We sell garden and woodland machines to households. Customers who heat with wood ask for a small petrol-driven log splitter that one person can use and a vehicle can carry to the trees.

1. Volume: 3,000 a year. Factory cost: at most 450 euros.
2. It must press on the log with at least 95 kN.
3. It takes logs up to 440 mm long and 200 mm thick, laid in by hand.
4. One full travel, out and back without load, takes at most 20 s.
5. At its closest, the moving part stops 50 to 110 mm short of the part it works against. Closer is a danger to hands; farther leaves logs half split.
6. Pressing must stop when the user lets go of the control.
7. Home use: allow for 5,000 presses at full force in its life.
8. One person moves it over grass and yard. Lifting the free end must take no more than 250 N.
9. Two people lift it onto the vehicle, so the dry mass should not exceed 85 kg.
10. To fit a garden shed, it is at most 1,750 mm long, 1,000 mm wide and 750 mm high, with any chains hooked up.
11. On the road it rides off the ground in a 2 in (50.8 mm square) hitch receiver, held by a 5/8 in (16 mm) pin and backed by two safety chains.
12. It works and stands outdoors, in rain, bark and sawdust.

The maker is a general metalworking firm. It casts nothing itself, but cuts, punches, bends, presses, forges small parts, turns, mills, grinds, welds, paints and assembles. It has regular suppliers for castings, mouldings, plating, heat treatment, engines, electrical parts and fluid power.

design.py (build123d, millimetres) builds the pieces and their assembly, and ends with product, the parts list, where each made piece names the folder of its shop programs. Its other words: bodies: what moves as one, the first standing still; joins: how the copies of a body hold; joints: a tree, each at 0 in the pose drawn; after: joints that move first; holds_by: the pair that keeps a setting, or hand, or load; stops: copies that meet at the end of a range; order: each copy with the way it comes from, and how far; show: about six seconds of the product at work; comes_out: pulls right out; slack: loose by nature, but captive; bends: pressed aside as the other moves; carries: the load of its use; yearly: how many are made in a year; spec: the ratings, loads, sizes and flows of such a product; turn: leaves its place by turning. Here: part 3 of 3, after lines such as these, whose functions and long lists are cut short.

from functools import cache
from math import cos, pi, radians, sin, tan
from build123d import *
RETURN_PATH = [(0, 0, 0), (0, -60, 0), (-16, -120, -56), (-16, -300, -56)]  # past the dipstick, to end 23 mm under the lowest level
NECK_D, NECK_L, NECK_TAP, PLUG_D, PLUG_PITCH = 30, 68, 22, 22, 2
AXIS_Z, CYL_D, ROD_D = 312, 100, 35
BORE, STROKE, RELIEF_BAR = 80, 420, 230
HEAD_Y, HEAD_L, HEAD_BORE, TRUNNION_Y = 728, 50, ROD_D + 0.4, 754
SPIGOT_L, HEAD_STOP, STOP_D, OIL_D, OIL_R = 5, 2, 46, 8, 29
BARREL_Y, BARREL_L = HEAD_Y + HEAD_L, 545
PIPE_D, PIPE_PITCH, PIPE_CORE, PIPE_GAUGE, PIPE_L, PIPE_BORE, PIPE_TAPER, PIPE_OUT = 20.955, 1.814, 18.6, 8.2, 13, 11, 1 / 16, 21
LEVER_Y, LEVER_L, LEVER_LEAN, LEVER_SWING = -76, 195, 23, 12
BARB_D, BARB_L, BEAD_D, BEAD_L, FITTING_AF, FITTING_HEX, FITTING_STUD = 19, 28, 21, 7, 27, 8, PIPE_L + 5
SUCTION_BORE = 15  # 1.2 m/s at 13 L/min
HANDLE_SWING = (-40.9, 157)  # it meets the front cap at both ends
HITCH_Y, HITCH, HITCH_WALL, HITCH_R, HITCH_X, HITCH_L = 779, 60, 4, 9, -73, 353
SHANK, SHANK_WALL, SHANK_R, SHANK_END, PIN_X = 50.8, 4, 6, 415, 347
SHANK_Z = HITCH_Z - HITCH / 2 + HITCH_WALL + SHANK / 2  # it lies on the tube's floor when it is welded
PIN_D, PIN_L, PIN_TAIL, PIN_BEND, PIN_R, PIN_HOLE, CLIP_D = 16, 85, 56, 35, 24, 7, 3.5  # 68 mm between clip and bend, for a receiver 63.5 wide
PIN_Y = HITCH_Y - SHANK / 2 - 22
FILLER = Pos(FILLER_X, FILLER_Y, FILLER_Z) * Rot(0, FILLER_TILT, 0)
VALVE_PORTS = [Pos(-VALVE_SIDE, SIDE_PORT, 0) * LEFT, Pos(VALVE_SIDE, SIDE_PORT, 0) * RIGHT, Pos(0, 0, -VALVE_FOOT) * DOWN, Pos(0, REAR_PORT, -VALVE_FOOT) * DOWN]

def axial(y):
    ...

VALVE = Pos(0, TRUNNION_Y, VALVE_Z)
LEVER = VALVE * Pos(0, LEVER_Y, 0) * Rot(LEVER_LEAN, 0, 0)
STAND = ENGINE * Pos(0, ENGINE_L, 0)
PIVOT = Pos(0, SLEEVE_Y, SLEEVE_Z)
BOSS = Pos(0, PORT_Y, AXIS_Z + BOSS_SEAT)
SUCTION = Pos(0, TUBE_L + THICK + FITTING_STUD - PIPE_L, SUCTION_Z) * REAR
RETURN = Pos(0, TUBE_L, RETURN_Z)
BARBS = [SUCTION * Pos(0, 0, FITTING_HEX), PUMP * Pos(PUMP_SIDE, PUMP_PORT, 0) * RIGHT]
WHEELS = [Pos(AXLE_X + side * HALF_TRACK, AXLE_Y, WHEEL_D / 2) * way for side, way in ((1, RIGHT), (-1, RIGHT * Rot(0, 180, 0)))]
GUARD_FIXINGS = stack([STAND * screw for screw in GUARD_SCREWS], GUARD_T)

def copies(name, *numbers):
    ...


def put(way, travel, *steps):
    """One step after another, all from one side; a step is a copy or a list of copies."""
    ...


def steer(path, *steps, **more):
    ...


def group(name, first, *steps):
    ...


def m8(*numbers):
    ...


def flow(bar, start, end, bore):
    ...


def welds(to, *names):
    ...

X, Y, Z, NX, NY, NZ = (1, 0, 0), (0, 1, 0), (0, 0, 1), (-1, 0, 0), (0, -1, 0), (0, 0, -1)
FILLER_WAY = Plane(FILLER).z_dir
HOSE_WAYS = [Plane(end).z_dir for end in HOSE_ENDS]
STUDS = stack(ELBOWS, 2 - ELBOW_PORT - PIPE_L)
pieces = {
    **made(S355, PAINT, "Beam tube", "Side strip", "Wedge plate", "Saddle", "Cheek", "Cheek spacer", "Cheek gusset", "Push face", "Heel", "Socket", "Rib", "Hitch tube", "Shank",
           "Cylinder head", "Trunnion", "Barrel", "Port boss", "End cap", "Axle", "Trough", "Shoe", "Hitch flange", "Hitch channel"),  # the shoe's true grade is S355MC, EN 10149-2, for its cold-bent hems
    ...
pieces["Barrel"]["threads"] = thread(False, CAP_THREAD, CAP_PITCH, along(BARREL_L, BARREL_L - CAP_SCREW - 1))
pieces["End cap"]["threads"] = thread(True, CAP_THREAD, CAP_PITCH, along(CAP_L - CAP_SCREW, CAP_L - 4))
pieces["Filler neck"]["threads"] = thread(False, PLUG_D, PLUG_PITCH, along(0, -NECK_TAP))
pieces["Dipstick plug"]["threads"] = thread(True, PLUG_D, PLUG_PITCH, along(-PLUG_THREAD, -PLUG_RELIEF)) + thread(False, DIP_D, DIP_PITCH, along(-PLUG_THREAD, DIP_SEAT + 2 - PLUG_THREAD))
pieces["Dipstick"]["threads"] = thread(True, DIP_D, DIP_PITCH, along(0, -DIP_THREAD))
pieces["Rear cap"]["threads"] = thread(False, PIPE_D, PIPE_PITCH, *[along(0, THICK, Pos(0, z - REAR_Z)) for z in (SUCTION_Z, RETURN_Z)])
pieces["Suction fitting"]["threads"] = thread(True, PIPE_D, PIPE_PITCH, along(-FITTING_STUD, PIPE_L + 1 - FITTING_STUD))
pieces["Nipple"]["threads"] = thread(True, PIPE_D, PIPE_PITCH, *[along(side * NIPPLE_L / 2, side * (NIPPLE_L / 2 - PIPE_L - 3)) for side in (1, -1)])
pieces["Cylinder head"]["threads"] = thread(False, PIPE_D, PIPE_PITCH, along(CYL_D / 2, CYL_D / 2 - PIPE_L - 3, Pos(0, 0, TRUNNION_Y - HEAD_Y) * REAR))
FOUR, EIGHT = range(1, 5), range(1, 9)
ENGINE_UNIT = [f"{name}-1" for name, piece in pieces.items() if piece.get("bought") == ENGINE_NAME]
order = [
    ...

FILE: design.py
    group("engine", ENGINE_UNIT, *put(Y, 60, "Bushing-1"), *put(X, 80, "Engine key-1"), *put(Y, 70, "Engine coupling-1", "Spider-1", "Pump stand-1"),
          *steer([(0, 25, 0), (-40, 0, 0)], *m8(7, 8), copies("Stand bolt", 1, 2)), *steer([(0, 25, 0), (40, 0, 0)], *m8(9, 10), copies("Stand bolt", 3, 4)), *put(Y, 70, "@pump"),
          *steer([(0, 31, 0), (-50, 0, 0)], copies("Pump bolt", 1, 2)), *steer([(0, 31, 0), (50, 0, 0)], copies("Pump bolt", 3, 4)),
          *steer([(0, -16, 0), (-40, 0, 0)], *m8(11, 12), copies("Nut M8", 3, 4)), *steer([(0, -16, 0), (40, 0, 0)], *m8(13, 14), copies("Nut M8", 5, 6)), *put(NZ, 60, "Guard-1"),
          *[step for pair in ((1, 2), (3, 4)) for step in put(Plane(GUARD_FIXINGS[pair[0]]).z_dir, 40, *[copies(name, *pair) for name in ("Washer M4", "Lock washer M4", "Guard screw")])]),
    *put(Z, 300, "@engine"), *put(NZ, 50, *m8(3, 4, 5, 6), copies("Engine bolt", *FOUR)),
    # hoses come with their ends crimped on, or with the clamps slid over them, and are bent into place
    *[step for n, way in enumerate(HOSE_WAYS, 1) for step in put(way, 20, f"Hose end-{n}")],

    *put(Y, 30, "Hose clamp-1"), *put(X, 30, "Hose clamp-2"),

    *[{"put": [f"{name} hose-1"], "in_place": "threaded"} for name in ("Pressure", "Cylinder", "Return", "Suction")],
    group("dipstick", "Dipstick plug-1", *put(-FILLER_WAY, 130, "Plug seal-1", "Dipstick-1", "Dipstick nut-1")),
    *put(FILLER_WAY, 130, "@dipstick"),  # fill to the full mark with ISO VG 32, cycle the air out and top up: 5.8 L in all
]

product = {
    "name": "Compact petrol log splitter, 12 ton",
    "yearly": 3000,
    "pieces": pieces,
    "bodies": {
        "frame": ["Beam tube-1"],
        "ram": ["Rod-1", "Piston-1", "Piston seal-1", "Wear ring-1", "Piston O-ring-1", "Piston nut-1", "Push face-1", "Shoe-1", "Heel-1", "Socket-1", *copies("Rib", *FOUR), "Rod bolt-1", "Locknut M10-1"],
        "lever": ["Valve lever-1", "Valve knob-1"],
        "drive": ["Crankshaft-1", "Bushing-1", "Engine key-1", "Engine coupling-1", "Spider-1", "Pump coupling-1", "Pump key-1", "Set screw-1", "Pump shaft-1"],
        "handle": ["Handle-1", "Grip-1", "Handle split pin-1"],
        "hitch pin": ["Hitch pin-1"],
        "clip": ["R-clip-1"],
        "dipstick": ["Dipstick plug-1", "Plug seal-1", "Dipstick-1", "Dipstick nut-1"],
        "right wheel": ["Tyre-1", "Rim-1"],
        "left wheel": ["Tyre-2", "Rim-2"],
    },
    "joins": [  # MIG. The wedge is preheated and welded oil-tight all round: to its plate with a 10 mm leg (5 at its back), under the tube with 6
        # The wedge plate is welded all round too, and the trough's ends right through, with a 5 mm fillet round each wing's end at its cheek
        *welds("Beam tube-1", "Front cap-1", "Rear cap-1", "Trough-1", "Wedge plate-1", "Wedge-1", "Saddle-1", "Hitch flange-1", "Leg tab-1", "Filler neck-1", *copies("Deck block", *FOUR)),
        *[weld for n in (1, 2) for weld in welds("Beam tube-1", f"Side strip-{n}", f"Cheek spacer-{n}", f"Cheek gusset-{n}") + welds(f"Cheek-{n}", "Saddle-1", f"Cheek spacer-{n}", f"Cheek gusset-{n}")],
        *welds("Wedge plate-1", "Wedge-1"), *welds("Trough-1", "Wedge plate-1", "Saddle-1", "Cheek-1", "Cheek-2"), *welds("Front cap-1", "Handle sleeve-1"), *welds("Rear cap-1", "Return tube-1"), *welds("Deck-1", "Axle-1"),
        *welds("Hitch tube-1", "Shank-1", "Hitch cap-1", "Hitch channel-1"),
        *welds("Cylinder head-1", "Trunnion-1", "Trunnion-2", "Barrel-1"), *welds("Barrel-1", "Port boss-1"),
        *welds("Push face-1", "Socket-1", "Heel-1", "Shoe-1", *copies("Rib", *FOUR)), *welds("Socket-1", *copies("Rib", *FOUR)), *welds("Shoe-1", "Heel-1"),
        *[[name, "Cylinder head-1", "press"] for name in copies("Trunnion", 1, 2)], ["Engine coupling-1", "Crankshaft-1", "press"],
        ["Grip-1", "Handle-1", "press"], ["Valve knob-1", "Valve lever-1", "press"],  # the knob comes fitted to the bought valve
        *[[f"Hose end-{n}", f"{name} hose-1", "crimp"] for n, name in enumerate(("Pressure", "Pressure", "Cylinder", "Cylinder", "Return", "Return"), 1)],
        *[[name, "Suction hose-1", "clamp"] for name in ("Hose clamp-1", "Hose clamp-2", "Suction fitting-1", "Pump-1")],
    ],
    "joints": [
        {"name": "ram", "type": "slide", "on": "frame", "moves": "ram", "at": [0, TRUNNION_Y, AXIS_Z], "axis": NY, "range": [0, STROKE], "holds_by": "load"},
        {"name": "lever", "type": "hinge", "on": "frame", "moves": "lever", "at": LEVER.position, "axis": X, "range": [-LEVER_SWING, LEVER_SWING], "holds_by": ["Valve-1", "Valve lever-1"]},
        {"name": "drive", "type": "hinge", "on": "frame", "moves": "drive", "at": STAND.position, "axis": Y},
        {"name": "handle", "type": "hinge", "on": "frame", "moves": "handle", "at": PIVOT.position, "axis": NX, "range": HANDLE_SWING, "holds_by": "posed"},  # let go, it hangs plumb, short of its stop
        {"name": "hitch pin", "type": "turn-slide", "on": "frame", "moves": "hitch pin", "at": [PIN_X, HITCH_Y, SHANK_Z], "axis": Y, "range": {"slide": [0, 75], "turn": [-180, 180]},
         "comes_out": True, "after": {"clip": 45}, "slack": True},
        {"name": "clip", "type": "slide", "on": "hitch pin", "moves": "clip", "at": [PIN_X, PIN_Y + PIN_HOLE, SHANK_Z], "axis": X, "range": [0, 45], "comes_out": True, "holds_by": ["R-clip-1", "Hitch pin-1"]},
        {"name": "dipstick", "type": "screw", "on": "frame", "moves": "dipstick", "at": FILLER.position, "axis": FILLER_WAY, "pitch": PLUG_PITCH, "range": [0, 2340], "comes_out": True},
        *[{"name": name, "type": "hinge", "on": "frame", "moves": name, "at": place.position, "axis": X} for name, place in zip(("right wheel", "left wheel"), WHEELS)],
    ],
    "bends": [["R-clip-1", "Hitch pin-1"]],
    "stops": [
        {"joint": "ram", "at": 0, "between": ["Piston-1", "End cap-1"]},
        {"joint": "ram", "at": STROKE, "between": ["Piston-1", "Cylinder head-1"]},
        *[{"joint": "lever", "at": end, "between": ["Valve lever-1", "Valve-1"]} for end in (-LEVER_SWING, LEVER_SWING)],
        *[{"joint": "handle", "at": end, "between": ["Handle-1", "Front cap-1"]} for end in HANDLE_SWING],
    ],
    "order": order,  # end cap and set screw go in with thread locker; the chain's locknut is only nipped up, as its tube is hollow
    "carries": [{"on": ["Trough-1"], "newtons": 450}],  # a 45 kg log
    "spec": {
        "loads": [{"in": "Barrel-1", "bar": RELIEF_BAR}, {"joint": "ram", "newtons": 107000}, {"joint": "lever", "newtons": 60}, {"joint": "drive", "newton_metres": 4.3}],
        "work": [{"drive": "ram", "by": "fluid", "out": "ram", "travel": STROKE, "newtons": 107000, "rated": RELIEF_BAR / 10 * pi * BORE ** 2 / 4}],
        "flows": [
            flow(0, SUCTION * Pos(0, 0, 2 - FITTING_STUD), BARBS[1], SUCTION_BORE - 2),  # tank to pump
            flow(RELIEF_BAR, STUDS[0], STUDS[1], 8),  # pump to valve
            flow(RELIEF_BAR, STUDS[2], BOSS * Pos(0, 0, -2), 8),  # valve to the closed end
            flow(RELIEF_BAR, VALVE * VALVE_PORTS[2] * Pos(0, 0, 2 - PIPE_L), axial(BARREL_Y + SPIGOT_L - 2) * Pos(0, OIL_R), 6),  # valve to the rod side
            flow(5, STUDS[4], RETURN * Pos(RETURN_PATH[-1]) * Pos(0, 2, 0), 8),  # valve to tank
        ],
    },
    "show": [
        {"move": {"lever": LEVER_SWING, "drive": 360}, "seconds": 0.5},
        {"move": {"ram": STROKE, "drive": 2160}, "seconds": 2.5, "steady": True},
        {"move": {"lever": -LEVER_SWING, "drive": 2520}, "seconds": 0.5},
        {"move": {"ram": 0, "drive": 3960}, "seconds": 2, "steady": True},
        {"move": {"lever": 0, "drive": 4320}, "seconds": 0.5},
    ],
}
